Kick-off: weather-sensing hexacopter drone

Our forecasting crews need wind, temperature, humidity and pressure measured straight up over one spot, without a balloon lost each time. We will build the aircraft ourselves, 60 a year, and our own technicians will repair it.

**What it must do**
- Hover for 45 minutes with the weather station and no other load.
- Lift 8 kg of extra equipment below the body, allowing for 2 g. That equipment comes on a plate with four M4 screws, 84 mm fore and aft by 156 mm across, and needs 280 mm of clear height above the ground.
- Take off at less than 25 kg, all included.
- Carry our wind sensor (70 mm across, 56 mm high, three M3 threads on a 42 mm circle) at least 0.5 m above the rotors, and our air probe (M10 thread) shaded but open to the air. The wind sensor's north mark must return to within 2° each time the aircraft is put together.
- Send readings to the ground live and keep a copy on board.

**Handling**
- Span over the propeller tips: 2.6 m at most.
- Crews take it apart and change batteries by hand, without tools. No piece may be longer than 1 m.
- It must be impossible to fit a rotor where it would turn the wrong way.
- The pilot must be able to see which end is the front.
- Motor power must have a stop that works even if the flight computer has hung, from the ground and on the aircraft.

**Conditions**
- Outdoors, −10 to 40 °C, including rain showers.
- Touchdown at 1.5 m/s with the full 8 kg, without permanent bending.

Processes, materials and suppliers are open. Tell us plainly where a target is tight or still needs a flight test.

The designer's answer:

**1. Mass and power set the rotors**

I estimate 12.9 kg with batteries and station, so 20.9 kg with the 8 kg load. Hover without load takes about 1,120 W at 1,820 rpm.

- Energy: 1,120 W × 0.75 h = 840 Wh. Two 6-cell 22 Ah packs in series would give 44.4 V × 22 Ah = 977 Wh, so 45 minutes would use 86%. Landing with the usual 20% left takes 840 ÷ 0.8 = 1,050 Wh, so 24 Ah would only just do. To cover errors in the estimate and the weight of stiffer arms, the packs hold 28 Ah (1,243 Wh, 18% more) at the same size and weight. That takes dearer packs of about 250 Wh/kg, whose peak current in the cold, 140 A, must be checked.
- Propellers are 29 inch (736 mm) on a 1,600 mm motor circle, which leaves 64 mm between discs. At 27 inch, power rises about 7% and the same energy lasts 42 minutes.
- The span limit would admit about 32 inch, saving roughly a tenth of the power, but with arms about 80 mm longer. I keep the smaller aircraft and hold that change in reserve.

**2. One rotor: need against capacity**

- Hover torque: 1,120 W ÷ 6 × 0.83 efficiency ÷ 191 rad/s = 0.81 N m. With full load it is 0.81 × 20.9/12.9 = 1.3 N m. The motor is rated at 1.6 N m, with 2.5 N m at peak.
- Peak thrust: 21 N × (3,200/1,820)² = 65 N. Six give 390 N against 205 N of full weight, a ratio of 1.9.
- Direct drive needs no reducer. At 100 rpm/V the packs allow 4,440 rpm unloaded, which leaves voltage for 3,200 rpm under load.
- Peak phase current is 2.5 N m ÷ 0.0955 N m/A = 26 A, through a 40 A controller.
- Thrust pulls the shaft's circlip against the lower 6802 bearing: 65 N against a static rating of over 1 kN.

**3. A frame carries the arms; the skin keeps the weather off**

A one-piece laminated carbon hull would bring the aircraft to about 11.2 kg, 910 W and 1,700 rpm. It would also need hand lay-up for every hull, with arm loads running through the skin. I accept the extra 1.7 kg for a frame of flat plates, milled blocks and stock tube that our technicians can build, though the bonded hull must be cut open to repair it; how they cut and rejoin it is still to be worked out. Arms, dome and landing gear come off whole.

- Peak thrust bends an arm's root with 65 N × 0.655 m = 43 N m. A 45 × 1.5 carbon spar takes it into a milled block, and eight M3 screws pass it to two 1.2 mm plates 50 mm apart.
- The spar sees 65 × 642 / 2,157 mm³ = 19 MPa at the block. The 40 × 1 arm tube sees 25 MPa at its screw holes. The spigot's seal groove sees most, 65 × 434 / 909 mm³ = 31 MPa. Tripled by the notch that is 93 MPa, where 6061-T6 yields at 240 MPa and carbon tube bears more, so stiffness governs, not strength.
- The lowest arm mode is estimated at 36 Hz against 30 Hz in hover. Aluminium tubes of the same size would be about a third as stiff and bring it down toward hover speed, so the tubes are high-modulus carbon.
- The upper plate, notched round the blocks, is 7075-T6; the lower is 6061-T6.

**4. Arms that plug in, keyed by direction of rotation**

Folding arms down at the same joint fails: a pod would reach 480 mm below a joint only 395 mm above the ground. So each arm pulls out.

- A turned spigot, 38 mm in diameter and 40 mm long, carries the bending. A hand-turned M46 × 1.5 collar only holds it home. Power and signal contacts mate inside.
- A pin in the socket enters a slot in the spigot, above for one direction of rotation and below for the other. With this pin alone, an arm of the wrong direction would still enter upside down, with its propeller toward the ground.
- Two red arms mark the front. By the first pin alone, each would fit three of the sockets. So the contact inserts are coded by steel pins in four holes: the socket's insert has one pin, in a different hole for each colour and direction, and the arm's insert has pins in the other three. In a wrong arm two pins meet end to end 14 mm before it is home; turned half round, it may pass them, but then stops on the first pin, 12.5 mm short. The collar reaches only 12 mm, so it cannot catch its thread, and the contacts stay apart. A second slot would have cost the spigot stiffness.
- On one hub pattern, either hand of propeller would fit any motor. So hub and motor are drilled on a 23 mm circle for anticlockwise rotors and on 20 mm for clockwise ones, and the screws of a wrong propeller miss their threads by 1.5 mm. The disc on top has both sets of holes.

**5. Wind measured above the wash**

Below the rotors the air moves at roughly 9 m/s in hover (twice 4.5 m/s at the disc). A side boom would have 132 mm between the tips and the span limit. A central mast puts the wind gap about 0.6 m above the blades.

- The mast is fixed to the dome, which is also the battery hatch. Two latches open it.
- The mast's end drops into a funnel between the packs, where sprung contacts join the sensors. A screw head, 5.5 mm in a 5.9 mm slot, sets north to about ±0.7° while the mast's end sits central.
- The end floats in a silicone ring, meant to place the first bending mode near 15 Hz, half the hover speed. That needs a test.
- A louvred shield shades the probe.

**6. Legs that spring**

Full-load touchdown brings ½ × 20.9 × 1.5² = 23.5 J. Two bent 7075 bows, 14 × 1.5, should absorb about 30 J before yielding, if the rotors still carry the weight. Each runs under the belly from skid to skid, so the two legs' moments cancel there.

**7. Processes at 60 aircraft a year**

- Shells and dome: thermoformed PC-ABS, then routed, drilled and painted. The hull parts near the arm axes so that both halves leave their tools.
- Pods: injection-moulded PA6-GF30, 360 of each half a year. They part on the arm's axis, with drafted pillars and 1.4 mm walls.
- Plates, motor seats and mast ring: laser-cut aluminium. Root blocks, leg brackets and antenna clamps: milled prisms.
- Spigots, sockets, collars and adapter: turned aluminium. Mast foot: turned acetal.
- Mast step, mast nose, skid tees and shield: printed PA12. Seam strips: printed ABS.
- Bought: motors and propellers (both drilled to order), controllers, carbon tube, packs, connectors, latches, avionics and sensors.

**8. Wiring and the stop**

Current runs from anti-spark plugs through a solid-state switch and a 175 A fuse to a board with six 30 A outlets. The safety switch and the receiver's stop channel each open the power switch directly, past the flight controller. Logger and radio have their own supply. So has the receiver: fed through the flight controller, it would lose the stop channel if that supply failed. Leads run inside the hull, arms and mast.

**Assembly**

1. Fit backing plates, root blocks, pillars, board and avionics to the deck.
2. Bond sockets with their coded inserts, spars and formers into the blocks, in a jig that holds the sockets by their keys.
3. Lower the frame into the lower shell; add seam strips, then the landing gear.
4. Fit the battery tray with mast step, then the safety switch.
5. Bond on the upper shell with its latches and gasket; add antennas.
6. Build the arms with their coded inserts, drilling the tubes in the bonding jig, and plug them in.
7. Strap in and connect the packs; latch on the dome with mast and station. Fit propellers last.

**Service**

- A collar comes free in eight turns, and packs change with the dome off.
- The 322 mm tray lifts out through the 325 mm hull opening.

**Check against the brief**

| Target | Verdict |
|---|---|
| 60 a year | Processes suit it; not costed |
| 45 min hover | Met by estimate: 840 of 1,243 Wh is 68%, and 20% is left after 53 minutes. To be tested; cold packs will give less, so they must go in warm |
| 8 kg payload | Not met: the thrust is there, but loads above 3 kg are not usable yet, as hover nears the arm modes; vibration to be tested before any payload flies |
| 2 g pull, M4 pattern | Met in the backing plate: 40 N a point, 47 MPa against a yield of 240 MPa. A full-load touchdown pulls harder, roughly 125 N a point and 150 MPa; the thin deck round the pillars must be worked out for that and is to be tested |
| 280 mm clear height | Met under the belly: 323 mm below the bows' straight middle, 190 mm wide. Further out the bows drop, and the whip aerial, 258 mm from the centre, hangs to 183 mm above the ground |
| Under 25 kg | Met by estimate: 20.9 kg |
| Span 2.6 m | Met: 2.34 m |
| Pieces to 1 m, no tools | Met: 836 mm for an arm with its propeller turned along it; 0.96 m corner to corner over the skids |
| No wrong rotor position | Partly met: a wrong arm stops at least 12.5 mm short and cannot be locked, and a wrong propeller cannot be screwed on; but either kind of motor bolts to any arm, and the wrong kind takes only the wrong propeller, so a replaced motor must still be checked against its arm. This stays open until motor, seat and pod get a different screw pattern for each direction |
| Front visible | Red arms, which lock only at the front; range to be tested |
| Sensor 0.5 m above rotors | Met: about 0.6 m; disturbance by inflow to be tested |
| Probe shaded and open | Met by the louvres; heating error to be tested |
| North within 2° | To be tested: ±0.7° with the mast's end central, but 0.3 mm off to one side would use up the 2°, and the step's bore allows 0.9 mm. A key at the dome's rim, where 2° is 6 mm, must be added to set north |
| Live and stored data | Met with radio and logger |
| Independent stop | Partly met: both stops bypass a hung computer, and the receiver has a 5 V converter of its own; if the auxiliary outlet that feeds all the converters fails, only the switch on the aircraft is left, so the receiver needs a second feed. That switch lies inside the ring of turning rotors and must be made workable from outside it |
| 1.5 m/s touchdown | To be tested: 23.5 J against an estimated 30 J while the rotors carry the weight. If they stop at contact, 205 N over about 50 mm of spring adds 10 J and the bows yield, so they need stronger tube |
| Rain, −10 to 40 °C | To be tested, once the heat of controllers and packs at 40 °C is worked out |

**Weak spots**

- At full load hover rises to 2,320 rpm, or 39 Hz, inside the estimated 36 to 45 Hz band of arm modes. With 3 kg it is already 34 Hz, 7% below an estimated mode, so flights with any payload need a vibration test first. The arms must be stiffened until their lowest mode clears 39 Hz by a fifth, as it now clears 30 Hz: 47 Hz takes (47/36)² = 1.7 times the stiffness, and some weight. The lowest mode must rise most: if all rose alike, the highest would reach 45 × 47/36 = 59 Hz, beside the 61 Hz at which the two blades pass an arm in hover without load.
- The bows can rock on their bolts, so four printed tees take all fore-and-aft drag in a drifting landing; their strength has yet to be calculated.
- The hull sheds rain but is not sealed; the belly has open drains.
- A payload plate longer than 105 mm fore and aft needs spacers to pass the leg brackets and bows. Please send us the equipment's outline.

The model that follows does not have the stiffer arms or the other changes called for in the table yet, and they hold up its release. Flights must end with 20% left in the packs: by estimate after 53 minutes without load, and about 39 with 3 kg, once the vibration test allows that load.

design.py (build123d, millimetres) builds the pieces and their assembly, and ends with product, the parts list, where each made piece names the folder of its shop programs. Its other words: bodies: what moves as one, the first standing still; joins: how the copies of a body hold; joints: a tree, each at 0 in the pose drawn; after: joints that move first; holds_by: the pair that keeps a setting, or hand, or load; loose: taken away before the rest moves; cables: drawn only; order: each copy with the way it comes from, and how far; show: about six seconds of the product at work; comes_out: pulls right out; slack: loose by nature, but captive; in_place: wound, tied or threaded where it sits; yearly: how many are made in a year; spec: the ratings, loads, sizes and flows of such a product; aside: pushed off its place meanwhile; drives: what moves each axis; tools: tool points with their payload; balances: it walks, flies, swims or balances. Part 1 of 3:

FILE: design.py
"""Weather-sounding hexacopter: 1600 motor circle, 29 inch propellers, 12-cell supply, station on a central mast."""

import functools
import math

from build123d import *


# ---- Layout. Heights in the hull count from the point where the six arm axes meet; x is the nose.
ARMS = range(6)
MOTOR_R, DIHEDRAL, HUB_Z, HEADING = 800, 2.5, 379, 30
BEARINGS = [-30 - 60 * k for k in ARMS]
RED_ARMS = (0, 5)
SENSE = [1, -1] * 3  # 1: anticlockwise from above
BLADE_ANGLES = [-18, 6, 48, 24, 16, 2]
GLUE, BOND = 0.2, 0.15  # glue lines: general, and in the joints that carry the arms
CLEAR_M3, CLEAR_M4, SINK_M3, SINK_M4, PIN_HOLE, PILOT = 3.4, 4.5, 6.8, 9, 3.2, 2.3
DIAGONALS = (45, 135, 225, 315)
SIDES = (1, -1)

# ---- Hull and dome. Outlines are rows of radius, height and the slope in degrees.
WALL, DOME_WALL = 1.4, 1.3
BELLY, PARTING, SEAM, CROWN = -38, 12.5, 54, 124
HULL = [(138, BELLY, 0), (164, -34, 20), (182, -21, 52), (192, PARTING, 90), (187, 35, 114), (175, SEAM, 128), (166, 65, 131)]
DOME = [(174.5, SEAM, 124), (163, 70.5, 127), (148, 86.5, 140), (120, 105, 154), (80, 119, 167), (36, CROWN, 180)]
COAMING_R, COAMING_H, COAMING_LEAN = 169.7, 8, 34
GASKET_BORE, GASKET_CORD, SEAM_GAP = 336, 4, 0.8  # dome and coaming squeeze the cord by a third
STRIP_H, STRIP_T, STRIP_GAP, STRIP_END = 12, 1, 0.1, 285  # laps the shells' seam from inside
STUB_ROOT, STUB_NECK, STUB_END, STUB_ROOT_D, STUB_D = 160, 320, 358, 63, 48
DRAIN_R, DRAIN_D = 50, 4
SWITCH_H, SWITCH_D, PORT_BEARING, PORT_H, PORT_D = -6, 16, -60, 28, 12
PANEL_SEAL, PANEL_LIFT = 3, 1.6  # sponge washers, squeezed by a third on the curved skin
LATCH_BEARINGS, LATCH_H, KEEPER_H = (180, 0), 32, 71
LATCH_SHEET, LATCH_W, LATCH_PIN, LEVER_L, LOOP_WIRE, KEEPER_POST, HOOK_H, HOOK_L = 1, 22, 2.5, 27, 2, 4, 5, 4
LATCH_PIVOT, LOOP_PIVOT = (9, 0, 6), (-3, 0, 7.5)  # shut, the loop's pin lies 9 degrees past centre
RIVETS, BASE_RIVETS, RIVET_D, RIVET_HOLE, RIVET_GRIP = [(0, -8), (0, 8)], [(0, -6), (0, 6)], 3, 3.1, 2.6
LATCH_BED = 0.04  # the base is riveted tight on the skin, and is drawn this far into it
LAMP_ARM, LAMP_S, LAMP_L, LAMP_H, LAMP_ARC, LAMP_TURN, LED_D = 2, 258, 48, 5.5, 100, -32, 8

# ---- Inner frame
PLATE, THICK_PLATE, BAY = 1.2, 4, 50
BACKING_Z = BELLY + WALL
DECK_Z = BACKING_Z + THICK_PLATE
DECK_TOP = DECK_Z + PLATE
TRAY_Z = DECK_TOP + BAY
TRAY_TOP = TRAY_Z + PLATE
DECK_R, DECK_FLAT, TRAY_FLAT, PILLAR_X = 161, 147, 152, 66
DECK_WINDOW, PLATE_WINDOW, PLATE_WINDOW_R = 60, 40, 90
SPAR_D, SPAR_WALL, SPAR_L = 45, 1.5, 205
FORMER_S, FORMER_T, FORMER_FLATS, FORMER_NOTCH = 212, 3, 49, 4
ROOT_R, ROOT_L, ROOT_D, ROOT_BORE, ROOT_LIP = 145, 28, 49, SPAR_D + 2 * BOND, 41
ROOT_Z = round(ROOT_R * math.tan(math.radians(DIHEDRAL)), 2)
ROOT_PAD, ROOT_EDGE, ROOT_ARCH, ROOT_LEG, GUARD_T = 5, 3.5, 24, 2, 1
ROOT_FOOT_HOLES, ROOT_TOP_HOLES = (36, 20), (54, 20)  # across and along the arm
PACK, PACK_Y, PAD = (206, 91, 61), 65.5, (176, 86, 3)
STRAP_X, STRAP_W, STRAP_T = 42, 20, 1.2
STOP, STOP_SCREW_Y = (10, 84, 14), 36
INLET_AT, INLET, POLE, INLET_EAR, INLET_LIFT, INLET_FLANGE = (-124, 22), (13, 26, 20), 6.5, 17, 40, 2
INLET_Z = DECK_TOP + INLET_LIFT
BOARD, BOARD_HOLES, BOARD_LIFT = (116, 120, 2), (106, 110), 8
BOARD_TOP = DECK_Z + BOARD_LIFT + BOARD[2]
OUTLETS = [(x * -side, 51 * side) for side in (-1, 1) for x in (33, 0, -33)]
FEED_AT, FEED_HOLE, AUX_AT, RAIL_X, RAIL_YS = (-42, 11), 5, (-51, -30), 52, (25, 0, -25, 42)
PILOT_BOX, PILOT_X, DAMPER = (44, 76, 14), 98, (10, 6)
RADIO_BOX, RECEIVER_BOX, LOGGER_BOX, SENSOR_BOX = (48, 28, 13), (40, 24, 12), (48, 28, 15), (26, 20, 16)
BOX_AT, SENSOR_AT, BUZZER_D = (31, 107), (-92, -31), 24
FUSE_BOX, FUSE_AT = (28, 22, 16), (-91, -2)
CUTOUT_BOX, CUTOUT_AT = (34, 34, 16), (-88, 33)

# ---- Arm coupling, along the arm from the socket's mouth. Spigot and socket are 38 H7/g6, the thread M46 x 1.5.
MOUTH, FIT_D, FIT_PLAY, ENGAGE = 372, 38, 0.03, 40
THREAD_D, THREAD_PITCH, THREAD_L, RELIEF = 46, 1.5, 10, 3
BAND_D, BAND_END, SOCKET_L, SOCKET_SEAT, SOCKET_WEB_D = STUB_D - 2 * (WALL + GLUE), -34, 56, -50, 35
BAND_WAIST_D, BAND_WAIST = 40, (-25.5, -17)
SOCKET_TAIL_D, SPAR_START = SPAR_D - 2 * (SPAR_WALL + BOND), MOUTH + BAND_END - SPAR_L
KEY_Z, KEY_D, KEY_L, KEY_SLOT, KEY_PRESS = -29, 3, 6, 3.1, 0.03
KEYS = [(BAND_D, KEY_Z), (SOCKET_TAIL_D, -45)]  # one pin clocks the arm, one the receptacle
SLOT_END, SLOT_FLARE = -21, 1.5  # the plug's lug lies at the end of the spigot's slot
RADIAL_SCREW, RADIAL_CLEAR, TUBE_HOLE = 2.5, 2.9, 2.6  # these screws back up the bonds of socket and spigot
TUBE_D, TUBE_WALL = 40, 1
FLANGE_D, FLANGE_T, NECK_END, TAIL_END, TUBE_SCREW_Z = 43.6, 3, 9, 36, 23  # the collar is off its thread before it reaches the screws
TAIL_D = TUBE_D - 2 * (TUBE_WALL + BOND)
NOSE_BORE, WAIST_BORE, TAIL_BORE, WAIST = 35.8, 33.5, 35.8, (-9, 26)
CORD, GROOVE_W, SEAL_D, SEAL_Z, DRAG_D, DRAG_Z = 1.5, 2, 35.5, -5, 38, 5.5
COLLAR_D, COLLAR_Z, COLLAR_LIP_D = 52, (-12, 8), 40.5
FLUTES, FLUTE_D, FLUTE_DEPTH, FLUTE_L = 18, 8, 0.8, 15
SOCKET_NOSE = [(THREAD_D - 2, 0), (THREAD_D, -1), (THREAD_D, -THREAD_L)]
SOCKET_RELIEF = [(THREAD_D - 2.2, -THREAD_L), (THREAD_D - 2.2, -THREAD_L - RELIEF)]
SOCKET_TAIL = [(SOCKET_TAIL_D - 0.8, -SOCKET_L), (SOCKET_TAIL_D, 1 - SOCKET_L), (SOCKET_TAIL_D, BAND_END), (BAND_D, BAND_END), (BAND_D, -THREAD_L - RELIEF)]
SOCKET_BORE = [(FIT_D + 1, 0), (FIT_D, -1.5), (FIT_D, SOCKET_SEAT), (SOCKET_WEB_D, SOCKET_SEAT)]
SOCKET_TAIL_BORE = [(FIT_D + 1, -SOCKET_L), (FIT_D + 1, SOCKET_SEAT - 1), (SOCKET_WEB_D, SOCKET_SEAT - 1)]
SPIGOT_NOSE = [(FIT_D - 1, -ENGAGE), (FIT_D - FIT_PLAY, 1 - ENGAGE), (FIT_D - FIT_PLAY, 0), (FLANGE_D, 0)]
SPIGOT_TAIL = [(TAIL_D - 0.8, TAIL_END), (TAIL_D, TAIL_END - 1), (TAIL_D, NECK_END), (TUBE_D, NECK_END), (TUBE_D, FLANGE_T), (FLANGE_D, FLANGE_T)]
SPIGOT_NOSE_BORE = [(NOSE_BORE, -ENGAGE), (NOSE_BORE, WAIST[0]), (WAIST_BORE, WAIST[0])]
SPIGOT_TAIL_BORE = [(TAIL_BORE, TAIL_END), (TAIL_BORE, WAIST[1] + 2), (WAIST_BORE, WAIST[1])]
COLLAR_SKIN = [(COLLAR_D - 2, COLLAR_Z[0]), (COLLAR_D, COLLAR_Z[0] + 1), (COLLAR_D, COLLAR_Z[1] - 2), (COLLAR_D - 4, COLLAR_Z[1])]
COLLAR_LIP = [(COLLAR_LIP_D + 0.6, FLANGE_T), (COLLAR_LIP_D, FLANGE_T + 0.8), (COLLAR_LIP_D, COLLAR_Z[1])]

# ---- Pod, from the point where the arm's axis meets the rotor's
POD, POD_CORNER = [(48, -33), (52.5, 0), (49, 30)], 7
POD_WALL, POD_NECK, POD_TENON, POD_BLEND = 1.4, 70, 30, 5
PILLAR_BORE, PILLAR_TOP, DRAFT, CRADLE_PLAY, CRADLE_H, CRADLE_FIN = 6.4, 2.2, 0.8, 0.3, 6, (6, 1.4)
LAP_R, LAP_H, LAP_T = 51.75, 2.5, 0.6
TUBE_L = round(MOTOR_R / math.cos(math.radians(DIHEDRAL)) - POD_NECK - MOUTH - NECK_END, 1)
POD_SCREW_BACK, POD_BOSS, POD_HOLE = 14, 5.8, 3
BULKHEAD_T, POWER_LEAD, SIGNAL_LEAD = 2, 3.5, 1.6
BULKHEAD_Z = NECK_END + TUBE_L - POD_TENON - BULKHEAD_T
CONTACTS = [((4, 7), 3.5), ((-4, 7), 3.5), ((2, -7), 1), ((-2, -7), 1)]  # two for power, two for the signal
CODE_HOLES, CODE_DEPTH, CODE_L = (22, 8), 7, 14  # pins in the contacts' inserts stop a wrong arm before its collar reaches the thread
SEAT_Z, SEAT_LOBE, SEAT_SCREW_R, SEAT_ARM_W, SEAT_HOLE = -1, 13, 38, 9, 18
MOTOR_Z = SEAT_Z + THICK_PLATE
ESC, ESC_SOCKET, THERMAL_PAD, PAD_SQUEEZE = (54, 30, 12), (3, 24, 7), 1.5, 0.3
ESC_Z = SEAT_Z + PAD_SQUEEZE - THERMAL_PAD - ESC[2]
MOTOR_D, MOTOR_H, MOTOR_PCD, STATOR_D, STACK, SLOTS, MAGNETS = 87, 28, 36, 81, (11, 19), 36, 42
BEARING, BEARING_ZS = (15, 24, 5), (4, 17)  # 6802
PROP_PCD, PROP_PILOT, PROP_HUB, DISC_D, DISC_T = {1: 23, -1: 20}, 10, (36, 8), 32, 3  # the screws' circle goes by the rotor's sense
DISC_PILOT = [(PROP_PILOT - 1, -3), (PROP_PILOT - 0.1, -2.5), (PROP_PILOT - 0.1, 0), (DISC_D, 0)]
DISC_TOP = [(DISC_D - 2, DISC_T), (DISC_D, DISC_T - 1)]
# Blade rows: radius, chord, leading edge ahead of the blade's line, angle, thickness, rise
BLADE = [(14, 20, 10, 0, 6, 0), (30, 25, 12, 6, 6, 0), (52, 30, 14, 17, 5.5, 2), (80, 48, 19, 24, 5.5, 1), (115, 61, 22, 22, 5, 1), (160, 60, 22, 18, 4.5, 2),
         (215, 52, 20, 14, 3.6, 3), (270, 42, 17, 10, 2.8, 4), (320, 31, 12, 8, 2.2, 4), (352, 23, 8, 7, 1.8, 4), (368, 11, 2, 7, 1.2, 4)]

LEG_D, LEG_WALL, LEG_X, LEG_LEAN, LEG_FOOT, LEG_GAP = 14, 1.5, 76, 10, 29.5, 8
LEG_BOWS = [(420, 44), (130, 36)]  # radius, angle
SKID_D, SKID_WALL, SKID_L, SKID_Y, SKID_Z = 12, 0.8, 654, 343, 10
TEE_D, TEE_L, TEE_H, TEE_SOCKET_D = 17, 28, 29, 20  # the walls take the skid's drag in a drifting landing
FOOT_D, FOOT_L, FOOT_GRIP = 15, 16, 0.6
TEE_SCREW_HS, TEE_SPOT_D, TEE_SPOT = (14, 23), 6, 0.5  # the screws sit on spot faces
SLEEVE_L = 18  # the aircraft stands on four rubber sleeves beside the tees
BRACKET_Y, BRACKET_L, BRACKET_W, BRACKET_R, BRACKET_EAR, BRACKET_HOLES = 78, 23, 47, 10, 3, (37, 14)
FORK_W, FORK_ROOF, FORK_REACH = LEG_D + 0.3, 0.4, 6  # the bow hangs on the bolt and has room to flex
PAYLOAD_X, PAYLOAD_HOLE = 42, 9  # four M4 hard points, 84 x 156
MILL_R = 4.2

# ---- Antenna clamps, post and mushroom
CLAMP_S, CLAMP_W, CLAMP_R, CLAMP_GAP, CLAMP_SCREW_Y, CLAMP_EAR_END = 258, 22, 29.5, 1, 36, 40.5
SADDLE_EAR, CAP_EAR, BOSS_TOP, BOSS_W, STUD_D, STUD_L = 5, 4, 37.5, 16, 8, 12  # the studs' tips locate the clamps in the stubs' walls
STUD_PLAY, STUD_FLAT, FLAT_Z, FLAT_L, SET_SCREW_L = 0.05, 3.3, -5, 4, 8  # a set screw on the flat clocks and holds each stud
LINER, LINER_SQUEEZE = 0.5, 0.1
GNSS_ARM, AERIAL_ARMS = 1, (3, 5)
POST_D, POST_L, POST_BORE, POST_FLOOR, POST_SCREW_Z, POST_HOLE = 18, 71, 15, 6, -6, 3.1
GNSS_D, GNSS_H, AERIAL = 102, 28, (11, 16)
WHIP = (9, 170)

# ---- Mast and station
MAST_D, MAST_WALL, MAST_TURN = 28, 0.8, -120
MAST_BORE = MAST_D + 0.2
STEP_D, STEP_H, STEP_FLOOR, STEP_PCD, STEP_HOLE = 33, 68, 6, 19, 11
STEP_BORE, FUNNEL_D, FUNNEL_H, STEP_SLOT, STEP_ANGLES = 29.8, 36, 12, 5.9, (0, 135, 225)
NOSE_TIP, NOSE_L, NOSE_TENON, NOSE_HOLE, NOSE_SCREW_Z = 16, 20, 16, 14, 8
BUSH_D, BUSH_CORD, BUSH_Z = 23, 4, -5  # the mast's end floats in a silicone ring, which tunes it to half the hover speed
MAST_FIT, MAST_LEAD, WEEP_Z, CONTACT_H = MAST_D - 2 * (MAST_WALL + BOND), 3, 12, 6
FOOT_PCD, FOOT_PIN_Z = 50, 32
FOOT_GASKET, FOOT_Z = 1, CROWN + 0.7  # the gasket is squeezed by 0.3
MAST_FOOT = [(32, 40), (34, 39), (34, 26), (42, 22), (42, 6), (60, 6), (62, 5), (62, 0)]
STATION_Z, STATION_PCD, ADAPTER_FLANGE, ADAPTER_PIN_Z = 617, 42, 4, -30
ADAPTER = [(31, -40), (33, -39), (33, -ADAPTER_FLANGE), (49, -ADAPTER_FLANGE), (50, 0.5 - ADAPTER_FLANGE), (50, 0)]
NOSE_Z = TRAY_TOP + STEP_FLOOR + CONTACT_H  # on sprung contacts, so that the dome seats on its gasket
MAST_Z, MAST_PLUG_H = NOSE_Z + NOSE_L, NOSE_L + BUSH_Z - BUSH_CORD / 2 - 0.5
MAST_SEAL_Z = FOOT_Z + WEEP_Z - PIN_HOLE / 2 - BULKHEAD_T
MAST_L = STATION_Z - ADAPTER_FLANGE - MAST_Z
SHIELD_H, SHIELD_NECK, LOUVRE_D, LOUVRES, LOUVRE_PITCH = 40, 16, 69, 4, 6
WIND_D, WIND_H, WIND_GAP, PROBE_D, PROBE_X, WIND_LEAD_X = 70, 56, (8, 20), 10, -4, 7.5
SENSOR_SOCKET, GROMMET_HOLE, SHIELD_FLOOR = (6, 4), 7, 3  # M5 sensor plugs, 6.5 across
THIRDS = (0, 120, 240)

ON_FLOOR = (Align.CENTER, Align.CENTER, Align.MIN)
HANGING = (Align.CENTER, Align.CENTER, Align.MAX)
FLIP = Rot(180, 0, 0)


# ---- Outlines and places
def heading(degrees):
    return Vector(1, 0).rotate(Axis.Z, degrees)


def outline(rows, wall=0.0):
    """The smooth curve through the rows, or the one a wall's thickness inside it."""
    curve = Edge.make_spline([Vector(r, z) for r, z, _ in rows], [heading(slope) for *_, slope in rows])
    points = [curve @ (k / 16) + (curve % (k / 16)).rotate(Axis.Z, 90) * wall for k in range(17)]
    return Edge.make_spline(points, [curve % 0, curve % 1])


def bowl_section(rows, wall=0.0, before=0.0):
    """Half the section of a body of revolution, its outline led in by a straight."""
    curve = outline(rows, wall)
    with BuildSketch(Plane.XZ) as section:
        with BuildLine():
            add(curve)
            start, end = curve @ 0 - (curve % 0) * before, curve @ 1
            Polyline(end, (0, end.Y), (0, start.Y), start, *[curve @ 0] * bool(before))
        make_face()
    return section.sketch


def turned_section(points):
    """Half the section of a turned piece, from diameters and heights."""
    with BuildSketch(Plane.XZ) as section:
        Polygon(*[(d / 2, z) for d, z in points], align=None)
    return section.sketch


def radial(angle, r, z):
    """A place on a cylinder, z pointing outward."""
    return Rot(0, 0, angle) * Pos(r, 0, z) * Rot(0, 90, 0)


def on_skin(rows, bearing, height):
    """A place on hull or dome: z points outward, x up the slope."""
    curve = outline(rows)
    t = min((k / 200 for k in range(201)), key=lambda t: abs((curve @ t).Y - height))
    at, way = curve @ t, curve % t
    return Rot(0, 0, bearing) * Plane((at.X, 0, at.Y), (way.X, 0, way.Y), (way.Y, 0, -way.X)).location


def circle(r, angles, z=0.0):
    return [Rot(0, 0, a) * Pos(r, 0, z) for a in angles]


def corners(x, y, z=0.0):
    return [Pos(i * x / 2, j * y / 2, z) for i in SIDES for j in SIDES]


def stub_radius(s):
    return (STUB_ROOT_D + (STUB_D - STUB_ROOT_D) * (s - STUB_ROOT) / (STUB_NECK - STUB_ROOT)) / 2


def leg_path():
    """A bow's centre line from one skid's axis to the other's: x inward, y up."""
    with BuildLine() as path:
        run = Line(heading(90 - LEG_LEAN) * LEG_GAP, heading(90 - LEG_LEAN) * LEG_FOOT)
        for radius, angle in LEG_BOWS:
            run = JernArc(run @ 1, run % 1, radius, -angle)
        run = Line(run @ 1, (2 * SKID_Y - (run @ 1).X, (run @ 1).Y))  # under the belly the two legs' moments cancel
        for radius, angle in LEG_BOWS[::-1]:
            run = JernArc(run @ 1, run % 1, radius, -angle)
        Line(run @ 1, run @ 1 + (run % 1) * (LEG_FOOT - LEG_GAP))
    return path.wire()


HUB = Location((0, 0, HUB_Z), (0, 0, HEADING))
ALONG_ARM = Rot(0, 90 - DIHEDRAL, 0) * Rot(0, 0, 180)  # z outward along the arm, x up
POD_PARTING = Plane(Rot(0, -DIHEDRAL, 0))
SPOKES = [Rot(0, 0, bearing) for bearing in BEARINGS]
BAYS = [Rot(0, 0, bearing - BEARINGS[0]) for bearing in BEARINGS]  # each lies before its arm
STUBS = [spoke * ALONG_ARM for spoke in SPOKES]
COUPLINGS = [stub * Pos(0, 0, MOUTH) * Rot(0, 0, 90 - 90 * sense) for stub, sense in zip(STUBS, SENSE)]  # key above or below, by the rotor's sense
CODES = [2 * (k in RED_ARMS) + (SENSE[k] > 0) for k in ARMS]  # one for each colour and sense
CODE_PINS = [coupling * hole * Pos(0, 0, -ENGAGE - 0.25 - CODE_L / 2) for coupling, code in zip(COUPLINGS, CODES)
             for hole in (2 * corners(*CODE_HOLES))[code:code + 4]]  # for each arm the socket's pin, then the plug's three
TUBES = [stub * Pos(0, 0, MOUTH + NECK_END) for stub in STUBS]
PODS = [spoke * Pos(MOTOR_R, 0, MOTOR_R * math.tan(math.radians(DIHEDRAL))) for spoke in SPOKES]
MOTORS = [pod * Pos(0, 0, MOTOR_Z) for pod in PODS]
ROTORS = [motor * Rot(0, 0, angle - HEADING - bearing) for motor, angle, bearing in zip(MOTORS, BLADE_ANGLES, BEARINGS)]
STUB_SCREWS = [radial(a, STUB_D / 2, MOUTH + KEY_Z) for a in DIAGONALS]
TUBE_SCREWS = [radial(a, TUBE_D / 2, TUBE_SCREW_Z - NECK_END) for a in DIAGONALS]
POD_SCREW = Pos(0, 0, TUBE_L - POD_SCREW_BACK) * Rot(0, -DIHEDRAL, 0) * radial(180, TUBE_D / 2 + 0.1, 0)  # upright, as the mould draws
ROOTS = [spoke * Plane((ROOT_R, 0, ROOT_Z), (0, 1, 0), (1, 0, 0)).location for spoke in SPOKES]  # z outward, y up
ROOT_FEET = [Pos(0, DECK_TOP - ROOT_Z) * Rot(90, 0, 0) * hole for hole in corners(*ROOT_FOOT_HOLES)]
ROOT_TOPS = [Pos(0, TRAY_Z - ROOT_Z) * Rot(-90, 0, 0) * hole for hole in corners(*ROOT_TOP_HOLES)]
ROOT_SEAT = SPAR_START - math.hypot(ROOT_R, ROOT_Z)
KEY_HOLES = [radial(0, d / 2, z) for d, z in KEYS]
DRAINS, SOUND_HOLE = circle(DRAIN_R, (0, 180)), Pos(DECK_WINDOW / 6, 0)
LEG_H, LEG_SPAN = (leg_path() @ 0.5).Y, leg_path().edges().sort_by(Axis.Y)[-1].length
LEG_DROP = HUB_Z + BELLY - SKID_Z - LEG_H
LEG_HOLES = [Pos(SKID_Y + BRACKET_Y * side, LEG_H, LEG_D / 2) for side in SIDES]
SKIDS = [Rot(0, 0, -90 * side) * Pos(-SKID_Y, 0, SKID_Z - HUB_Z) * Rot(90, 0, 0) for side in SIDES]
SKID_ENDS = [skid * turn for skid in SKIDS for turn in (Rot(), FLIP)]
LEGS = [skid * Pos(0, 0, LEG_X * end) for skid in SKIDS for end in SIDES]
BRACKETS = [leg * Pos(SKID_Y - BRACKET_Y, LEG_H, 0) for leg in LEGS]
BACKINGS = [Pos(at.X, at.Y) * Rot(0, 0, 180 * (at.X > 0)) for at in (bracket.position for bracket in BRACKETS)]  # x toward the middle
HARD_POINTS = [backing * Pos(LEG_X - PAYLOAD_X, 0) for backing in BACKINGS]
PILLARS = [*BACKINGS, *circle(PILLAR_X, (0, 180))]
TEE_BRANCH = Plane((0, 0, 0), (0, 0, 1), heading(90 - LEG_LEAN)).location
TEE_SCREWS = [TEE_BRANCH * radial(-90, TEE_SOCKET_D / 2 - TEE_SPOT, h) for h in TEE_SCREW_HS]
BOW_PILOTS = [end * TEE_BRANCH * radial(-90, LEG_D / 2, h) for end in (Pos(), Pos(2 * SKID_Y, 0) * Rot(0, 180, 0)) for h in TEE_SCREW_HS]
BRACKET_SCREWS = [backing * hole for backing in BACKINGS for hole in corners(*BRACKET_HOLES)]
CLAMPS = [STUBS[k] * Pos(0, 0, CLAMP_S) * Rot(0, 0, 0 if k == GNSS_ARM else 180) for k in (GNSS_ARM, *AERIAL_ARMS)]
BOSSES = [clamp * radial(0, BOSS_TOP, 0) for clamp in CLAMPS]
SET_SCREW = radial(180, STUD_FLAT + SET_SCREW_L, FLAT_Z)
POST_SCREW = radial(0, POST_D / 2, POST_L + POST_SCREW_Z)
LEAD_HOLES = [clamp * radial(0, stub_radius(CLAMP_S), 0) for clamp in CLAMPS]
LAMP = STUBS[LAMP_ARM] * Pos(0, 0, LAMP_S) * Rot(0, 0, LAMP_TURN)
LAMP_HOLE = LAMP * radial(0, stub_radius(LAMP_S), 0) * Rot(0, math.degrees(math.atan(stub_radius(1) - stub_radius(0))), 0)
SWITCH, PORT = on_skin(HULL, 180, SWITCH_H) * Rot(0, -0.4, 0), on_skin(HULL, PORT_BEARING, PORT_H)  # the switch settles so that its nut bears on four corners
LATCHES = [on_skin(HULL, bearing, LATCH_H) * Pos(0, 0, -LATCH_BED) for bearing in LATCH_BEARINGS]
KEEPERS = [on_skin(DOME, bearing, KEEPER_H) for bearing in LATCH_BEARINGS]
LATCH_HOLES = [latch * Pos(*at) for latch in LATCHES for at in BASE_RIVETS]
KEEPER_HOLES = [keeper * Pos(*at) for keeper in KEEPERS for at in RIVETS]
LATCH_REACH = (LATCHES[0].inverse() * KEEPERS[0] * Pos((KEEPER_POST + LOOP_WIRE) / 2, 0, HOOK_H)).position - Vector(LOOP_PIVOT)
LEVERS = [latch * Pos(*LATCH_PIVOT) for latch in LATCHES]
LOOPS = [latch * Pos(*LOOP_PIVOT) * Rot(0, -math.degrees(math.atan2(LATCH_REACH.Z, LATCH_REACH.X)), 0) for latch in LATCHES]
MAST = Rot(0, 0, MAST_TURN)
STATION = Pos(0, 0, STATION_Z) * MAST
FOOT_HOLES = [MAST * hole for hole in circle(FOOT_PCD / 2, DIAGONALS, CROWN)]
STOPS = circle((PACK[0] + STOP[0]) / 2 + 1, (0, 180))
STOP_SCREWS = [stop * Pos(0, STOP_SCREW_Y * side) for stop in STOPS for side in SIDES]
INLETS = [Pos(INLET_AT[0], INLET_AT[1] * side) for side in SIDES]
INLET_POSTS = [inlet * Pos(0, INLET_EAR * side) for inlet in INLETS for side in SIDES]
# Holes in the skin: place and diameter
HULL_HOLES = [*[(stub * screw, RADIAL_CLEAR) for stub in STUBS for screw in STUB_SCREWS], *[(hole, STUD_D + 0.2) for hole in LEAD_HOLES],
              *[(hole, RIVET_HOLE) for hole in LATCH_HOLES], (LAMP_HOLE, LED_D + 0.1), (SWITCH, SWITCH_D + 0.25), (PORT, PORT_D + 0.25),
              *[(hole * Pos(0, 0, BELLY) * FLIP, d) for holes, d in ((HARD_POINTS, PAYLOAD_HOLE), (BRACKET_SCREWS, CLEAR_M4), ([*DRAINS, SOUND_HOLE], DRAIN_D)) for hole in holes]]
DOME_HOLES = [*[(hole, RIVET_HOLE) for hole in KEEPER_HOLES], *[(hole, CLEAR_M4) for hole in FOOT_HOLES]]
MAST_HOLES = [radial(angle, MAST_D / 2, z - MAST_Z) for angle, z in ((90, FOOT_Z + WEEP_Z), (0, FOOT_Z + FOOT_PIN_Z), (90, STATION_Z + ADAPTER_PIN_Z))]
NOSE_SCREW = radial(-MAST_TURN, MAST_D / 2, NOSE_SCREW_Z)


# ---- Hull
@functools.cache
def hull_body(wall=0.0, past=0.0):
    """The hull with its six stubs and the coaming, or the room a wall's thickness inside, which runs past the open ends."""
    lean, end = math.radians(COAMING_LEAN), STUB_END + 2 + past
    with BuildPart() as stub:
        revolve(turned_section([(0, STUB_ROOT), (STUB_ROOT_D - 2 * wall, STUB_ROOT), (STUB_D - 2 * wall, STUB_NECK), (STUB_D - 2 * wall, end), (0, end)]), Axis.Z)
    with BuildPart() as hull:
        revolve(bowl_section(HULL, wall), Axis.Z)
        with Locations(*STUBS):
            add(stub.part)
        fillet([e for f in hull.faces().filter_by(GeomType.CONE) for e in f.edges().filter_by(GeomType.BSPLINE)], 18 + wall)
        split(bisect_by=Plane.XY.offset(SEAM - wall), keep=Keep.BOTTOM)
        foot, height = COAMING_R + wall * (math.tan(lean) - 1 / math.cos(lean)), COAMING_H + wall + past
        with Locations((0, 0, SEAM - wall)):
            Cone(foot, foot - height * math.tan(lean), height, align=ON_FLOOR)
    return hull.part


@functools.cache
def hull_skin():
    with BuildPart() as skin:
        add(hull_body())
        add(hull_body(WALL, 2), mode=Mode.SUBTRACT)
        with Locations(*circle(STUB_END + STUB_D / 2, BEARINGS, PARTING)):  # the stubs are trimmed upright
            Box(STUB_D, 2 * STUB_D, 2 * STUB_D, mode=Mode.SUBTRACT)
    return skin.part


def shell_holes(side):
    return [(place, d) for place, d in HULL_HOLES if (place.position.Z - PARTING) * side > 0]


def half_shell(side):
    with BuildPart() as shell:
        add(hull_skin())
        with Locations((0, 0, PARTING + GLUE / 2 - BOND * (side < 0))):
            Box(3 * STUB_END, 3 * STUB_END, CROWN, align=HANGING if side > 0 else ON_FLOOR, mode=Mode.SUBTRACT)
        for size in {d for _, d in shell_holes(side)}:
            with Locations(*[place for place, d in shell_holes(side) if d == size]):
                Hole(size / 2, 3 * WALL)
    return shell.part


def make_lower_shell():
    return half_shell(-1)


def make_upper_shell():
    return half_shell(1)


def make_seam_strip():
    """Runs from one stub's flank round the hull to the next; both shells are bonded on it"""
    with BuildPart() as strip:
        with BuildSketch(Plane.XY.offset(PARTING)):
            half = [tuple(Vector(s, t).rotate(Axis.Z, BEARINGS[0]))[:2] for s, t in ((STUB_ROOT, SPAR_D / 3), (STRIP_END, SPAR_D / 3), (STRIP_END, STUB_D))]
            Polygon(*half, *[(x, -y) for x, y in half[::-1]], align=None)
        extrude(amount=STRIP_H / 2, both=True)
        add(hull_body(WALL + STRIP_GAP), mode=Mode.INTERSECT)
        add(hull_body(WALL + STRIP_GAP + STRIP_T), mode=Mode.SUBTRACT)
    return strip.part


def make_dome():
    with BuildPart() as dome:
        revolve(Rot(0, 0, 90) * bowl_section(DOME), Axis.Z)
        revolve(Rot(0, 0, 90) * bowl_section(DOME, DOME_WALL, before=4), Axis.Z, mode=Mode.SUBTRACT)
        split(bisect_by=Plane.XY.offset(SEAM + SEAM_GAP))
        for place, d in [*DOME_HOLES, (Pos(0, 0, CROWN), MAST_D + 1)]:
            with Locations(place):
                Hole(d / 2, 3 * DOME_WALL)
    return dome.part


def make_lamp_lens():
    with BuildPart() as lens:
        for inset, mode in ((0, Mode.ADD), (1.5, Mode.SUBTRACT)):
            half, arc = LAMP_L / 2 - 2 * inset, LAMP_ARC - 8 * inset
            with BuildSketch(Plane.XZ.rotated((0, 0, -arc / 2))) as section:
                Polygon(*[(stub_radius(LAMP_S + z) + h - inset, z) for z, h in ((-half, 0.1), (2 - half, LAMP_H), (half - 2, LAMP_H), (half, 0.1))], align=None)
                fillet(section.vertices().sort_by(Axis.X)[-2:], 3.5 - inset)
            revolve(axis=Axis.Z, revolution_arc=arc, mode=mode)
    return lens.part


# ---- Inner frame
def frame_plate(flat, root_holes):
    """What deck and tray share: six corners, a window in four of the six bays, and holes for the root blocks and pillars."""
    with BuildSketch() as plate:
        RegularPolygon(flat, 6, major_radius=False, rotation=BEARINGS[0])
        Circle(DECK_R, mode=Mode.INTERSECT)
        with Locations(*circle(PLATE_WINDOW_R, (60, 120, 240, 300))):
            Circle(PLATE_WINDOW / 2, mode=Mode.SUBTRACT)
        with Locations(*PILLARS, *[tuple((root * hole).position)[:2] for root in ROOTS for hole in root_holes]):
            Circle(PIN_HOLE / 2, mode=Mode.SUBTRACT)
    return plate.sketch


def make_deck():
    with BuildPart() as deck:
        with BuildSketch():
            add(frame_plate(DECK_FLAT, ROOT_FEET))
            Circle(DECK_WINDOW / 2, mode=Mode.SUBTRACT)
            for holes, d in ((BRACKET_SCREWS, CLEAR_M4), (corners(*BOARD_HOLES), 4.2), (INLET_POSTS, CLEAR_M3)):
                with Locations(*holes):
                    Circle(d / 2, mode=Mode.SUBTRACT)
        extrude(amount=PLATE)
    return deck.part


def make_battery_tray():
    with BuildPart() as tray:
        with BuildSketch():
            add(frame_plate(TRAY_FLAT, ROOT_TOPS))
            with Locations(*circle(ROOT_R + ROOT_L / 2, BEARINGS)):
                RectangleRounded(2 * (ROOT_L + GUARD_T), ROOT_D - 3.5, 2, mode=Mode.SUBTRACT)
            with Locations(*INLETS):
                RectangleRounded(INLET[0] + 3, INLET[1] + 3, 3, mode=Mode.SUBTRACT)
            with Locations(*[slot for side in SIDES for slot in corners(2 * STRAP_X, 2 * PACK_Y + side * (PACK[1] + 3))]):
                SlotOverall(STRAP_W + 4, 3, mode=Mode.SUBTRACT)
            with Locations(*circle(STEP_PCD / 2, STEP_ANGLES), *STOP_SCREWS):
                Circle(CLEAR_M3 / 2, mode=Mode.SUBTRACT)
            Circle(STEP_HOLE / 2, mode=Mode.SUBTRACT)
        extrude(amount=PLATE)
    return tray.part


def root_blank():
    """A ring on two legs, with a shoulder at each side."""
    foot, top = DECK_TOP - ROOT_Z, TRAY_Z - ROOT_Z
    with BuildPart() as blank:
        with BuildSketch() as section:
            with Locations((0, foot)):
                Rectangle(ROOT_FOOT_HOLES[0] + 2 * ROOT_EDGE, ROOT_PAD, align=(Align.CENTER, Align.MIN))
                Rectangle(ROOT_ARCH + 2 * ROOT_LEG, -foot, align=(Align.CENTER, Align.MIN))
                Rectangle(ROOT_ARCH, -foot, align=(Align.CENTER, Align.MIN), mode=Mode.SUBTRACT)
            with Locations((0, top)):
                Rectangle(ROOT_TOP_HOLES[0] + 2 * ROOT_EDGE, ROOT_PAD, align=(Align.CENTER, Align.MAX))
            Circle(ROOT_D / 2)
            on_ring = [v for v in section.vertices() if abs(v.center().length - ROOT_D / 2) < 0.01 and abs(v.Y) > 1]
            fillet(on_ring + [v for v in section.vertices() if abs(v.Y - foot - ROOT_PAD) < 0.01 and abs(v.X) < ROOT_FOOT_HOLES[0] / 2], MILL_R)
        extrude(amount=ROOT_L / 2, both=True)
    return blank.part


def make_root_block():
    """The spar is bonded in it, and eight screws pass the arm's bending, 43 N m at peak, into deck and tray"""
    bore = [(0, ROOT_SEAT), (ROOT_BORE, ROOT_SEAT), (ROOT_BORE, ROOT_L), (0, ROOT_L)]
    with BuildPart() as block:
        add(root_blank())
        Hole(ROOT_LIP / 2)
        add(Rot(-DIHEDRAL, 0, 0) * make_round(bore), mode=Mode.SUBTRACT)
        with Locations(*ROOT_FEET, *ROOT_TOPS):
            Hole(3 / 2, ROOT_PAD + 4)
    return block.part


def make_stub_former():
    """Ties the skin to the spar, so that the hull stiffens the frame against twist. Its notches pass the leads of aerials and lamp"""
    rim = stub_radius(FORMER_S + FORMER_T) - WALL - BOND
    with BuildPart() as former:
        with BuildSketch():
            Circle(rim)
            Rectangle(STUB_ROOT_D, FORMER_FLATS, mode=Mode.INTERSECT)  # room for the seam strips
            Circle(ROOT_BORE / 2, mode=Mode.SUBTRACT)
            with Locations(*circle(rim - 0.6, (0, 180, LAMP_TURN))):
                Circle(FORMER_NOTCH / 2, mode=Mode.SUBTRACT)
        extrude(amount=FORMER_T)
    return former.part


def make_root_guard():
    """Keeps a root block's edges off the packs and the leads"""
    with BuildPart() as guard:
        Cylinder(ROOT_D / 2 + GUARD_T, GUARD_T, align=ON_FLOOR)
        Hole(ROOT_LIP / 2 - 2)
    return guard.part


def make_pack_pad():
    with BuildPart() as pad:
        with BuildSketch():
            RectangleRounded(*PAD[:2], 8)
            with Locations(*corners(2 * LEG_X, 2 * (BRACKET_Y - PACK_Y))):  # the pillars' screws lie below its face
                Circle(4, mode=Mode.SUBTRACT)
        extrude(amount=PAD[2])
    return pad.part


def make_pack_stop():
    with BuildPart() as stop:
        with BuildSketch():
            RectangleRounded(*STOP[:2], 3)
        extrude(amount=STOP[2])
        chamfer(stop.edges().group_by(Axis.Z)[-1], 1)
        with Locations((3, 0, 2)):
            Box(STOP[0], 2 * STOP_SCREW_Y - 10, STOP[2], align=ON_FLOOR, mode=Mode.SUBTRACT)
        with Locations(*[(0, STOP_SCREW_Y * side) for side in SIDES]):
            Hole(PILOT / 2)
    return stop.part


def make_distribution_board():
    with BuildPart() as board:
        with BuildSketch():
            RectangleRounded(*BOARD[:2], 4)
            with Locations(*corners(*BOARD_HOLES)):
                Circle(1.6, mode=Mode.SUBTRACT)
            with Locations(*[(FEED_AT[0], FEED_AT[1] * side) for side in SIDES]):
                Circle(FEED_HOLE / 2, mode=Mode.SUBTRACT)
        extrude(amount=BOARD[2])
    return board.part


# ---- Arms
def make_arm_socket():
    with BuildPart() as socket:
        revolve(turned_section(SOCKET_NOSE + SOCKET_RELIEF + SOCKET_TAIL[::-1] + SOCKET_TAIL_BORE + SOCKET_BORE[::-1]), Axis.Z)
        with BuildSketch(Plane.XY.offset(BAND_WAIST[0])):
            Circle(THREAD_D / 2)
            Circle(BAND_WAIST_D / 2, mode=Mode.SUBTRACT)
        extrude(amount=BAND_WAIST[1] - BAND_WAIST[0], mode=Mode.SUBTRACT)
        with Locations(*[radial(a, BAND_D / 2, KEY_Z) for a in DIAGONALS]):
            Hole(RADIAL_SCREW / 2, 5)
        with Locations(*KEY_HOLES):
            Hole((KEY_D - KEY_PRESS) / 2, 5)
    return socket.part


def make_arm_spigot():
    with BuildPart() as spigot:
        revolve(turned_section(SPIGOT_NOSE + SPIGOT_TAIL[::-1] + SPIGOT_TAIL_BORE + SPIGOT_NOSE_BORE[::-1]), Axis.Z)
        for root, z in ((SEAL_D, SEAL_Z), (DRAG_D, DRAG_Z)):
            with BuildSketch(Plane.XY.offset(z)):
                Circle(FLANGE_D / 2)
                Circle(root / 2, mode=Mode.SUBTRACT)
            extrude(amount=GROOVE_W / 2, both=True, mode=Mode.SUBTRACT)
        with BuildSketch(Plane.YZ), Locations((0, -ENGAGE)):
            SlotCenterToCenter(2 * (ENGAGE + SLOT_END), KEY_SLOT, rotation=90)
            RegularPolygon(KEY_SLOT / 2 + SLOT_FLARE, 4)
        extrude(amount=FIT_D, mode=Mode.SUBTRACT)
        with Locations(*[radial(a, TAIL_D / 2, TUBE_SCREW_Z) for a in DIAGONALS]):
            Hole(RADIAL_SCREW / 2, 4)
    return spigot.part


def make_locking_collar():
    thread = [(THREAD_D, COLLAR_Z[0]), (THREAD_D, FLANGE_T - RELIEF), (THREAD_D + 0.4, FLANGE_T - RELIEF), (THREAD_D + 0.4, FLANGE_T)]
    with BuildPart() as collar:
        revolve(turned_section(COLLAR_SKIN[::-1] + thread + COLLAR_LIP), Axis.Z)
        with BuildSketch(Plane.XY.offset(COLLAR_Z[1])), PolarLocations((COLLAR_D + FLUTE_D) / 2 - FLUTE_DEPTH, FLUTES):
            Circle(FLUTE_D / 2)
        extrude(amount=-FLUTE_L, mode=Mode.SUBTRACT)
    return collar.part


def make_arm_tube():
    """Stock tube. Its holes are drilled at assembly, in the jig that holds the motor's seat square to the key while the bonds cure."""
    with BuildPart() as tube:
        Cylinder(TUBE_D / 2, TUBE_L, align=ON_FLOOR)
        Hole(TUBE_D / 2 - TUBE_WALL)
        with Locations(*TUBE_SCREWS):
            Hole(TUBE_HOLE / 2, 3)
        with Locations(POD_SCREW):
            Hole(POD_HOLE / 2, 3)
    return tube.part


def make_arm_bulkhead():
    """Bedded in sealant with the leads, it holds them and keeps the pod's rain from running down the arm"""
    with BuildPart() as bulkhead:
        Cylinder(TAIL_D / 2, BULKHEAD_T, align=ON_FLOOR)
        with Locations(*[at for at, _ in CONTACTS[:2]]):
            Hole((POWER_LEAD + 2 * GLUE) / 2)
        with Locations((0, CONTACTS[2][0][1])):
            Hole((SIGNAL_LEAD + 2 * GLUE) / 2)
    return bulkhead.part


def pod_section(wall=0.0):
    """Half the pod's barrel, or the room inside it."""
    low, wide, rim = [(r - wall, max(z, POD[0][1] + wall)) for r, z in POD]
    with BuildSketch(Plane.XZ) as section:
        with BuildLine():
            ThreePointArc(low, wide, rim)
            Polyline(rim, (0, rim[1]), (0, low[1]), low)
        make_face()
        fillet(section.vertices().sort_by_distance(low)[0], POD_CORNER - wall)
    return section.sketch


@functools.cache
def pod_body(wall=0.0, past=0.0):
    """The barrel with its neck and the tenon that enters the tube, or the room a wall's thickness inside."""
    end, thick = -POD_NECK - POD_TENON, 2.6 * wall
    tip = [(TAIL_D - thick, end - past), (0, end - past)] if wall else [(TAIL_D, end + 1), (TAIL_D - 0.8, end), (0, end)]
    with BuildPart() as neck:
        revolve(turned_section([(0, -30), (TUBE_D + 2 - thick, -30), (TUBE_D - thick, 4 * wall - POD_NECK), (TAIL_D - thick, wall - POD_NECK), *tip]), Axis.Z)
    with BuildPart() as pod:
        revolve(pod_section(wall), Axis.Z)
        add(ALONG_ARM * neck.part)
        if not wall:
            fillet([e for f in pod.faces().filter_by(GeomType.CONE) for e in f.edges().filter_by(GeomType.BSPLINE)], POD_BLEND)
    return pod.part


def pod_half(keep):
    """The tube rings their tenon, and one screw through it draws their bosses together."""
    side, reach = 1 if keep == Keep.TOP else -1, TAIL_D / 2 - 1
    middle = (ALONG_ARM * Pos(0, 0, -POD_NECK - POD_SCREW_BACK)).position
    with BuildPart() as half:
        add(pod_body())
        add(pod_body(POD_WALL, 1), mode=Mode.SUBTRACT)
        with Locations(Pos(middle) * Rot(90 - 90 * side, 0, 0) * Pos(0, 0, -0.5)):
            Cone(POD_BOSS / 2, POD_BOSS / 2 + 0.25, reach + 0.5, align=ON_FLOOR)
            mouth, end, depth = (PILOT + 0.15, PILOT - 0.15, reach - 2) if side > 0 else (POD_HOLE + 0.4, POD_HOLE, TUBE_D / 2)
            Cone(mouth / 2, end / 2, depth, align=ON_FLOOR, mode=Mode.SUBTRACT)
        split(bisect_by=POD_PARTING, keep=keep)
    return half.part


def pod_lap(radius, height):
    """A disc on the parting that stops short of the neck."""
    with BuildPart() as lap:
        Cylinder(radius, 20)
        for plane, keep in ((POD_PARTING, Keep.TOP), (POD_PARTING.offset(height), Keep.BOTTOM), (Plane.YZ.offset(-TUBE_D), Keep.TOP)):
            split(bisect_by=plane, keep=keep)
    return lap.part


def pod_pillars(top_d, top, bottom):
    """Four drafted cones under the seat's screws."""
    with BuildPart() as pillars, Locations(*circle(SEAT_SCREW_R, DIAGONALS, top)):
        Cone(top_d / 2 + (top - bottom) * math.tan(math.radians(DRAFT)), top_d / 2, top - bottom, rotation=(0, 0, 180), align=HANGING)
    return pillars.part


def make_pod_ring():
    with BuildPart() as ring:
        add(pod_half(Keep.TOP))
        add(pod_lap(LAP_R + BOND, LAP_H + BOND), mode=Mode.SUBTRACT)
    return ring.part


def make_pod_bowl():
    bottom = POD[0][1]
    with BuildPart() as lip:  # the ring is bonded over it
        add(pod_lap(LAP_R, LAP_H))
        Hole(LAP_R - LAP_T)
    pillars = [at.position for at in circle(SEAT_SCREW_R, DIAGONALS)]
    with BuildPart() as webs:  # they lead the thrust from the pillars into the neck's flanks
        flanks = [Vector(-POD[1][0], side * (TUBE_D / 2 - 0.5)) for side in SIDES]
        for start, end in [run for fore, aft, flank in zip(pillars[::3], pillars[1:3], flanks) for run in ((fore * 1.5, fore), (fore, aft), (aft, flank))]:
            with BuildSketch(Plane(start, Vector(0, 0, 1).cross(end - start), end - start)):
                Polygon((-0.8, bottom), (0.8, bottom), (0.5, SEAT_Z - 2), (-0.5, SEAT_Z - 2), align=None)
            extrude(amount=(end - start).length)
        revolve(pod_section(POD_WALL / 2), Axis.Z, mode=Mode.INTERSECT)
    with BuildPart() as fin:  # eight of these cradle the controller
        with BuildSketch(Plane.XY.offset(bottom + POD_WALL)):
            Rectangle(*CRADLE_FIN)
        extrude(amount=ESC_Z + CRADLE_H - bottom - POD_WALL, taper=0.55)
        with BuildSketch(Plane.XY.offset(ESC_Z)):
            Rectangle(CRADLE_H, CRADLE_H, align=(Align.MAX, Align.CENTER))
        extrude(amount=CRADLE_H, taper=-5, mode=Mode.SUBTRACT)
    x, y = [size / 2 + CRADLE_PLAY for size in ESC[:2]]
    with BuildPart() as bowl:
        add(pod_half(Keep.BOTTOM))
        add(lip.part)
        add(webs.part)
        with Locations(*[at * Pos(0, side * aside) for r, angles, aside in ((x, (0, 180), 13.2), (y, (90, 270), 16)) for at in circle(r, angles) for side in SIDES]):
            add(fin.part)
        add(pod_pillars(PILLAR_BORE + 2 * POD_WALL, SEAT_Z, bottom + POD_WALL / 2))
        add(pod_pillars(PILLAR_BORE, SEAT_Z - PILLAR_TOP, bottom - 1), mode=Mode.SUBTRACT)
        with Locations(*circle(SEAT_SCREW_R, DIAGONALS, SEAT_Z)):
            Hole(CLEAR_M3 / 2, 2 * PILLAR_TOP)
        with Locations((0, 0, bottom)), GridLocations(16, 14, 4, 2):  # cooling air and drains
            Hole(4.5, 2 * POD_WALL)
    return bowl.part


def make_motor_seat():
    with BuildPart() as seat:
        with BuildSketch():
            for angle in DIAGONALS[:2]:
                SlotCenterToCenter(2 * SEAT_SCREW_R, SEAT_ARM_W, rotation=angle)
            Circle(MOTOR_PCD / 2)
            with Locations(*circle(MOTOR_PCD / 2, DIAGONALS)):
                Circle(SEAT_LOBE / 2)
            Circle(SEAT_HOLE / 2, mode=Mode.SUBTRACT)
        extrude(amount=THICK_PLATE)
        with Locations(*circle(SEAT_SCREW_R, DIAGONALS)):
            Hole(3 / 2)
        with Locations(*[at * FLIP for at in circle(MOTOR_PCD / 2, DIAGONALS)]):
            CounterSinkHole(CLEAR_M4 / 2, SINK_M4 / 2, counter_sink_angle=90)
    return seat.part


def make_propeller_disc():
    with BuildPart() as disc:
        revolve(turned_section([(0, DISC_PILOT[0][1]), *DISC_PILOT, *DISC_TOP[::-1], (0, DISC_T)]), Axis.Z)
        with Locations(*circle(PROP_PCD[1] / 2, DIAGONALS), *circle(PROP_PCD[-1] / 2, (0, 90, 180, 270))):  # one set for each sense
            Hole(CLEAR_M3 / 2)
    return disc.part


# ---- Landing gear
def make_leg_bow():
    path = leg_path()
    with BuildPart() as leg:
        with BuildSketch(Plane(path @ 0, (0, 0, 1), path % 0)):
            Circle(LEG_D / 2)
            Circle(LEG_D / 2 - LEG_WALL, mode=Mode.SUBTRACT)
        sweep(path=path)
        with Locations(*LEG_HOLES):
            Hole(CLEAR_M3 / 2, LEG_D + 1)
        with Locations(*BOW_PILOTS):
            Hole(PILOT / 2, 2 * LEG_WALL)
    return leg.part


def bracket_blank():
    with BuildPart() as blank:
        with BuildSketch() as section:
            with Locations((0, LEG_DROP)):
                Rectangle(2 * BRACKET_R, LEG_DROP + FORK_REACH, align=(Align.CENTER, Align.MAX))
                Rectangle(BRACKET_W, BRACKET_EAR, align=(Align.CENTER, Align.MAX))
            fillet([v for v in section.vertices() if abs(v.X) < BRACKET_R + 1 and v.Y > 1], MILL_R)
        extrude(amount=BRACKET_L / 2, both=True)
    return blank.part


def make_leg_bracket():
    with BuildPart() as bracket:
        add(bracket_blank())
        with BuildSketch(), Locations((0, FORK_ROOF - LEG_D / 2)):
            SlotCenterToCenter(LEG_D, FORK_W, rotation=90)
        extrude(amount=BRACKET_L, both=True, mode=Mode.SUBTRACT)
        with Locations(*[Pos(0, LEG_DROP) * Rot(-90, 0, 0) * hole for hole in corners(*BRACKET_HOLES)]):
            Hole(CLEAR_M4 / 2, 2 * BRACKET_EAR)
        with Locations(radial(0, BRACKET_R, 0)):
            Hole(CLEAR_M3 / 2, 2 * BRACKET_R + 1)
    return bracket.part


def make_backing_plate():
    """Lies between belly and deck under a pillar. It takes a leg bracket's screws, and one of the payload's in its lug"""
    lug = LEG_X - PAYLOAD_X
    with BuildPart() as plate:
        with BuildSketch():
            RectangleRounded(BRACKET_W, BRACKET_L, 5)
            SlotCenterPoint((lug / 2, 0), (lug, 0), 11)
            with GridLocations(20, 0, 2, 1):
                RectangleRounded(8, 15, 3, mode=Mode.SUBTRACT)
        extrude(amount=THICK_PLATE)
        with Locations(*corners(*BRACKET_HOLES), (lug, 0)):
            Hole(4 / 2)
        with Locations(FLIP):
            CounterSinkHole(CLEAR_M3 / 2, SINK_M3 / 2, counter_sink_angle=90)
    return plate.part


def make_skid():
    with BuildPart() as skid:
        Cylinder(SKID_D / 2, SKID_L)
        Hole(SKID_D / 2 - SKID_WALL)
    return skid.part

def make_skid_tee():
    with BuildPart() as socket:
        revolve(turned_section([(0, 0), (TEE_D - 1, 0), (TEE_SOCKET_D, LEG_GAP + 1), (TEE_SOCKET_D, TEE_H - 1), (TEE_SOCKET_D - 1, TEE_H), (0, TEE_H)]), Axis.Z)
    with BuildPart() as tee:
        Cylinder(TEE_D / 2, TEE_L)
        add(TEE_BRANCH * socket.part)
        Hole(SKID_D / 2 + GLUE)
        with Locations(TEE_BRANCH * Pos(0, 0, TEE_H)):
            CounterSinkHole(LEG_D / 2 + GLUE, (LEG_D + 1) / 2, TEE_H - LEG_GAP, 60)
        with Locations(*TEE_SCREWS):
            Hole(PIN_HOLE / 2, 3)
            Cylinder(TEE_SPOT_D / 2, 2 * TEE_SPOT, align=ON_FLOOR, mode=Mode.SUBTRACT)
        chamfer(tee.edges().group_by(Axis.Z)[0] + tee.edges().group_by(Axis.Z)[-1], 0.4)
    return tee.part


# ---- Antenna clamps
def clamp_bore(z):
    """The bore's radius over the squeezed liner, z from the clamp's middle toward the hull."""
    return stub_radius(CLAMP_S - z) + LINER - LINER_SQUEEZE


def clamp_half(ear, hole_d, boss):
    """Half a ring round the tapered stub, with an ear at each side; z points toward the hull."""
    with BuildPart() as half:
        with BuildSketch() as section:
            Circle(CLAMP_R)
            Rectangle(CLAMP_GAP + 2 * ear, 2 * CLAMP_EAR_END)
            if boss:
                Rectangle(2 * BOSS_TOP, BOSS_W)
            fillet([v for v in section.vertices() if abs(v.center().length - CLAMP_R) < 0.01 and abs(v.Y) > 1], MILL_R)
            split(bisect_by=Plane.YZ.offset(CLAMP_GAP / 2))
        extrude(amount=CLAMP_W / 2, both=True)
        Cone(clamp_bore(-CLAMP_W), clamp_bore(CLAMP_W), 2 * CLAMP_W, rotation=(0, 0, 180), mode=Mode.SUBTRACT)
        with Locations(*[Pos(0, CLAMP_SCREW_Y * side) * Rot(0, 90, 0) for side in SIDES]):
            Hole(hole_d / 2)
        if boss:
            with Locations(radial(0, BOSS_TOP, 0)):
                Hole(STUD_D / 2)
            with Locations((BOSS_TOP + FLAT_Z, 0, -CLAMP_W / 2)):
                Hole(3 / 2, CLAMP_W / 2)
    return half.part


def make_clamp_saddle():
    return clamp_half(SADDLE_EAR, 3, True)


def make_clamp_cap():
    return clamp_half(CAP_EAR, CLEAR_M3, False)


def make_clamp_liner():
    with BuildPart() as liner:
        revolve(turned_section([(2 * (clamp_bore(z) - inset), z) for inset, end in ((0, 1), (LINER, -1)) for z in (-end * CLAMP_W / 2, end * CLAMP_W / 2)]), Axis.Z)
        split(bisect_by=Plane.YZ.offset(CLAMP_GAP))
        with Locations(radial(0, BOSS_TOP, 0)):
            Hole(STUD_D / 2 + 1)
    return liner.part


STUD = [(STUD_D - 1, -STUD_L), (STUD_D - STUD_PLAY, 0.5 - STUD_L), (STUD_D - STUD_PLAY, 0)]


def on_stud(points):
    """A turned body on the stud that fits a saddle, with the flat for its set screw."""
    with BuildPart() as body:
        revolve(turned_section(STUD + points), Axis.Z)
        with Locations((-STUD_FLAT - STUD_D / 2, 0, FLAT_Z)):
            Box(STUD_D, STUD_D, FLAT_L, mode=Mode.SUBTRACT)
    return body.part


def make_antenna_post():
    """Flat and screw hole lie in one plane, so the compass above always points along the arm."""
    bore = [(POST_BORE, POST_L), (POST_BORE, POST_FLOOR), (4, POST_FLOOR - (POST_BORE - 4) / 2 * math.tan(math.radians(31))), (4, -STUD_L)]
    with BuildPart() as post:
        add(on_stud([(POST_D, 0), (POST_D, POST_L), *bore]))
        with Locations(POST_SCREW):
            Hole(POST_HOLE / 2, 3)
    return post.part


# ---- Mast and station
def make_mast():
    with BuildPart() as mast:
        Cylinder(MAST_D / 2, MAST_L, align=ON_FLOOR)
        Hole(MAST_D / 2 - MAST_WALL)
        with Locations(*MAST_HOLES):
            Hole(PIN_HOLE / 2, MAST_D + 1)
        with Locations(NOSE_SCREW):
            Hole(POD_HOLE / 2, 3)
    return mast.part


def make_mast_nose():
    """Finds the step's funnel, and carries the silicone ring and the contacts"""
    low, high = BUSH_Z - BUSH_CORD / 2 - 0.5, BUSH_Z + BUSH_CORD / 2 + 0.5
    with BuildPart() as nose:
        revolve(turned_section([(NOSE_HOLE, -NOSE_L), (NOSE_TIP, -NOSE_L), (MAST_D, low - 2), (MAST_D, low), (BUSH_D, low), (BUSH_D, high), (MAST_D, high), (MAST_D, 0),
                                (MAST_FIT, 0), (MAST_FIT, NOSE_TENON - 1), (MAST_FIT - 1, NOSE_TENON), (NOSE_HOLE, NOSE_TENON), (NOSE_HOLE, low + 1.5),
                                (NOSE_HOLE - 3, low + 1.5), (NOSE_HOLE - 3, low), (NOSE_HOLE, low)]), Axis.Z)
        with Locations(NOSE_SCREW):
            Hole(PILOT / 2, MAST_D / 2)
    return nose.part


def make_mast_bulkhead():
    """Bedded in sealant with the leads, just under the weep holes: rain that gets into the mast leaves above the dome"""
    with BuildPart() as bulkhead:
        Cylinder(MAST_FIT / 2, BULKHEAD_T, align=ON_FLOOR)
        with PolarLocations(MAST_LEAD, 2):
            Hole(MAST_LEAD / 2 + GLUE)
    return bulkhead.part


def make_mast_foot():
    with BuildPart() as foot:
        top = MAST_FOOT[0][1]
        revolve(turned_section([*MAST_FOOT, (MAST_BORE, 0), (MAST_BORE, top - 0.5), (MAST_BORE + 1, top)]), Axis.Z)
        with Locations(*circle(FOOT_PCD / 2, DIAGONALS)):
            Hole(CLEAR_M4 / 2)
        with Locations(radial(0, 0, FOOT_PIN_Z), radial(90, 0, WEEP_Z)):
            Hole(PIN_HOLE / 2)
    return foot.part


def make_foot_gasket():
    with BuildPart() as gasket:
        Cylinder(MAST_FOOT[-1][0] / 2, FOOT_GASKET, align=ON_FLOOR)
        Hole(MAST_D / 2 - 0.2)
        with Locations(*circle(FOOT_PCD / 2, DIAGONALS)):
            Hole(CLEAR_M4 / 2)
    return gasket.part


def make_mast_ring():
    with BuildPart() as ring:
        Cylinder(FOOT_PCD / 2 + 6, THICK_PLATE, align=ON_FLOOR)
        Hole(FOOT_PCD / 2 - 6)
        with Locations(*circle(FOOT_PCD / 2, DIAGONALS)):
            Hole(4 / 2)
    return ring.part
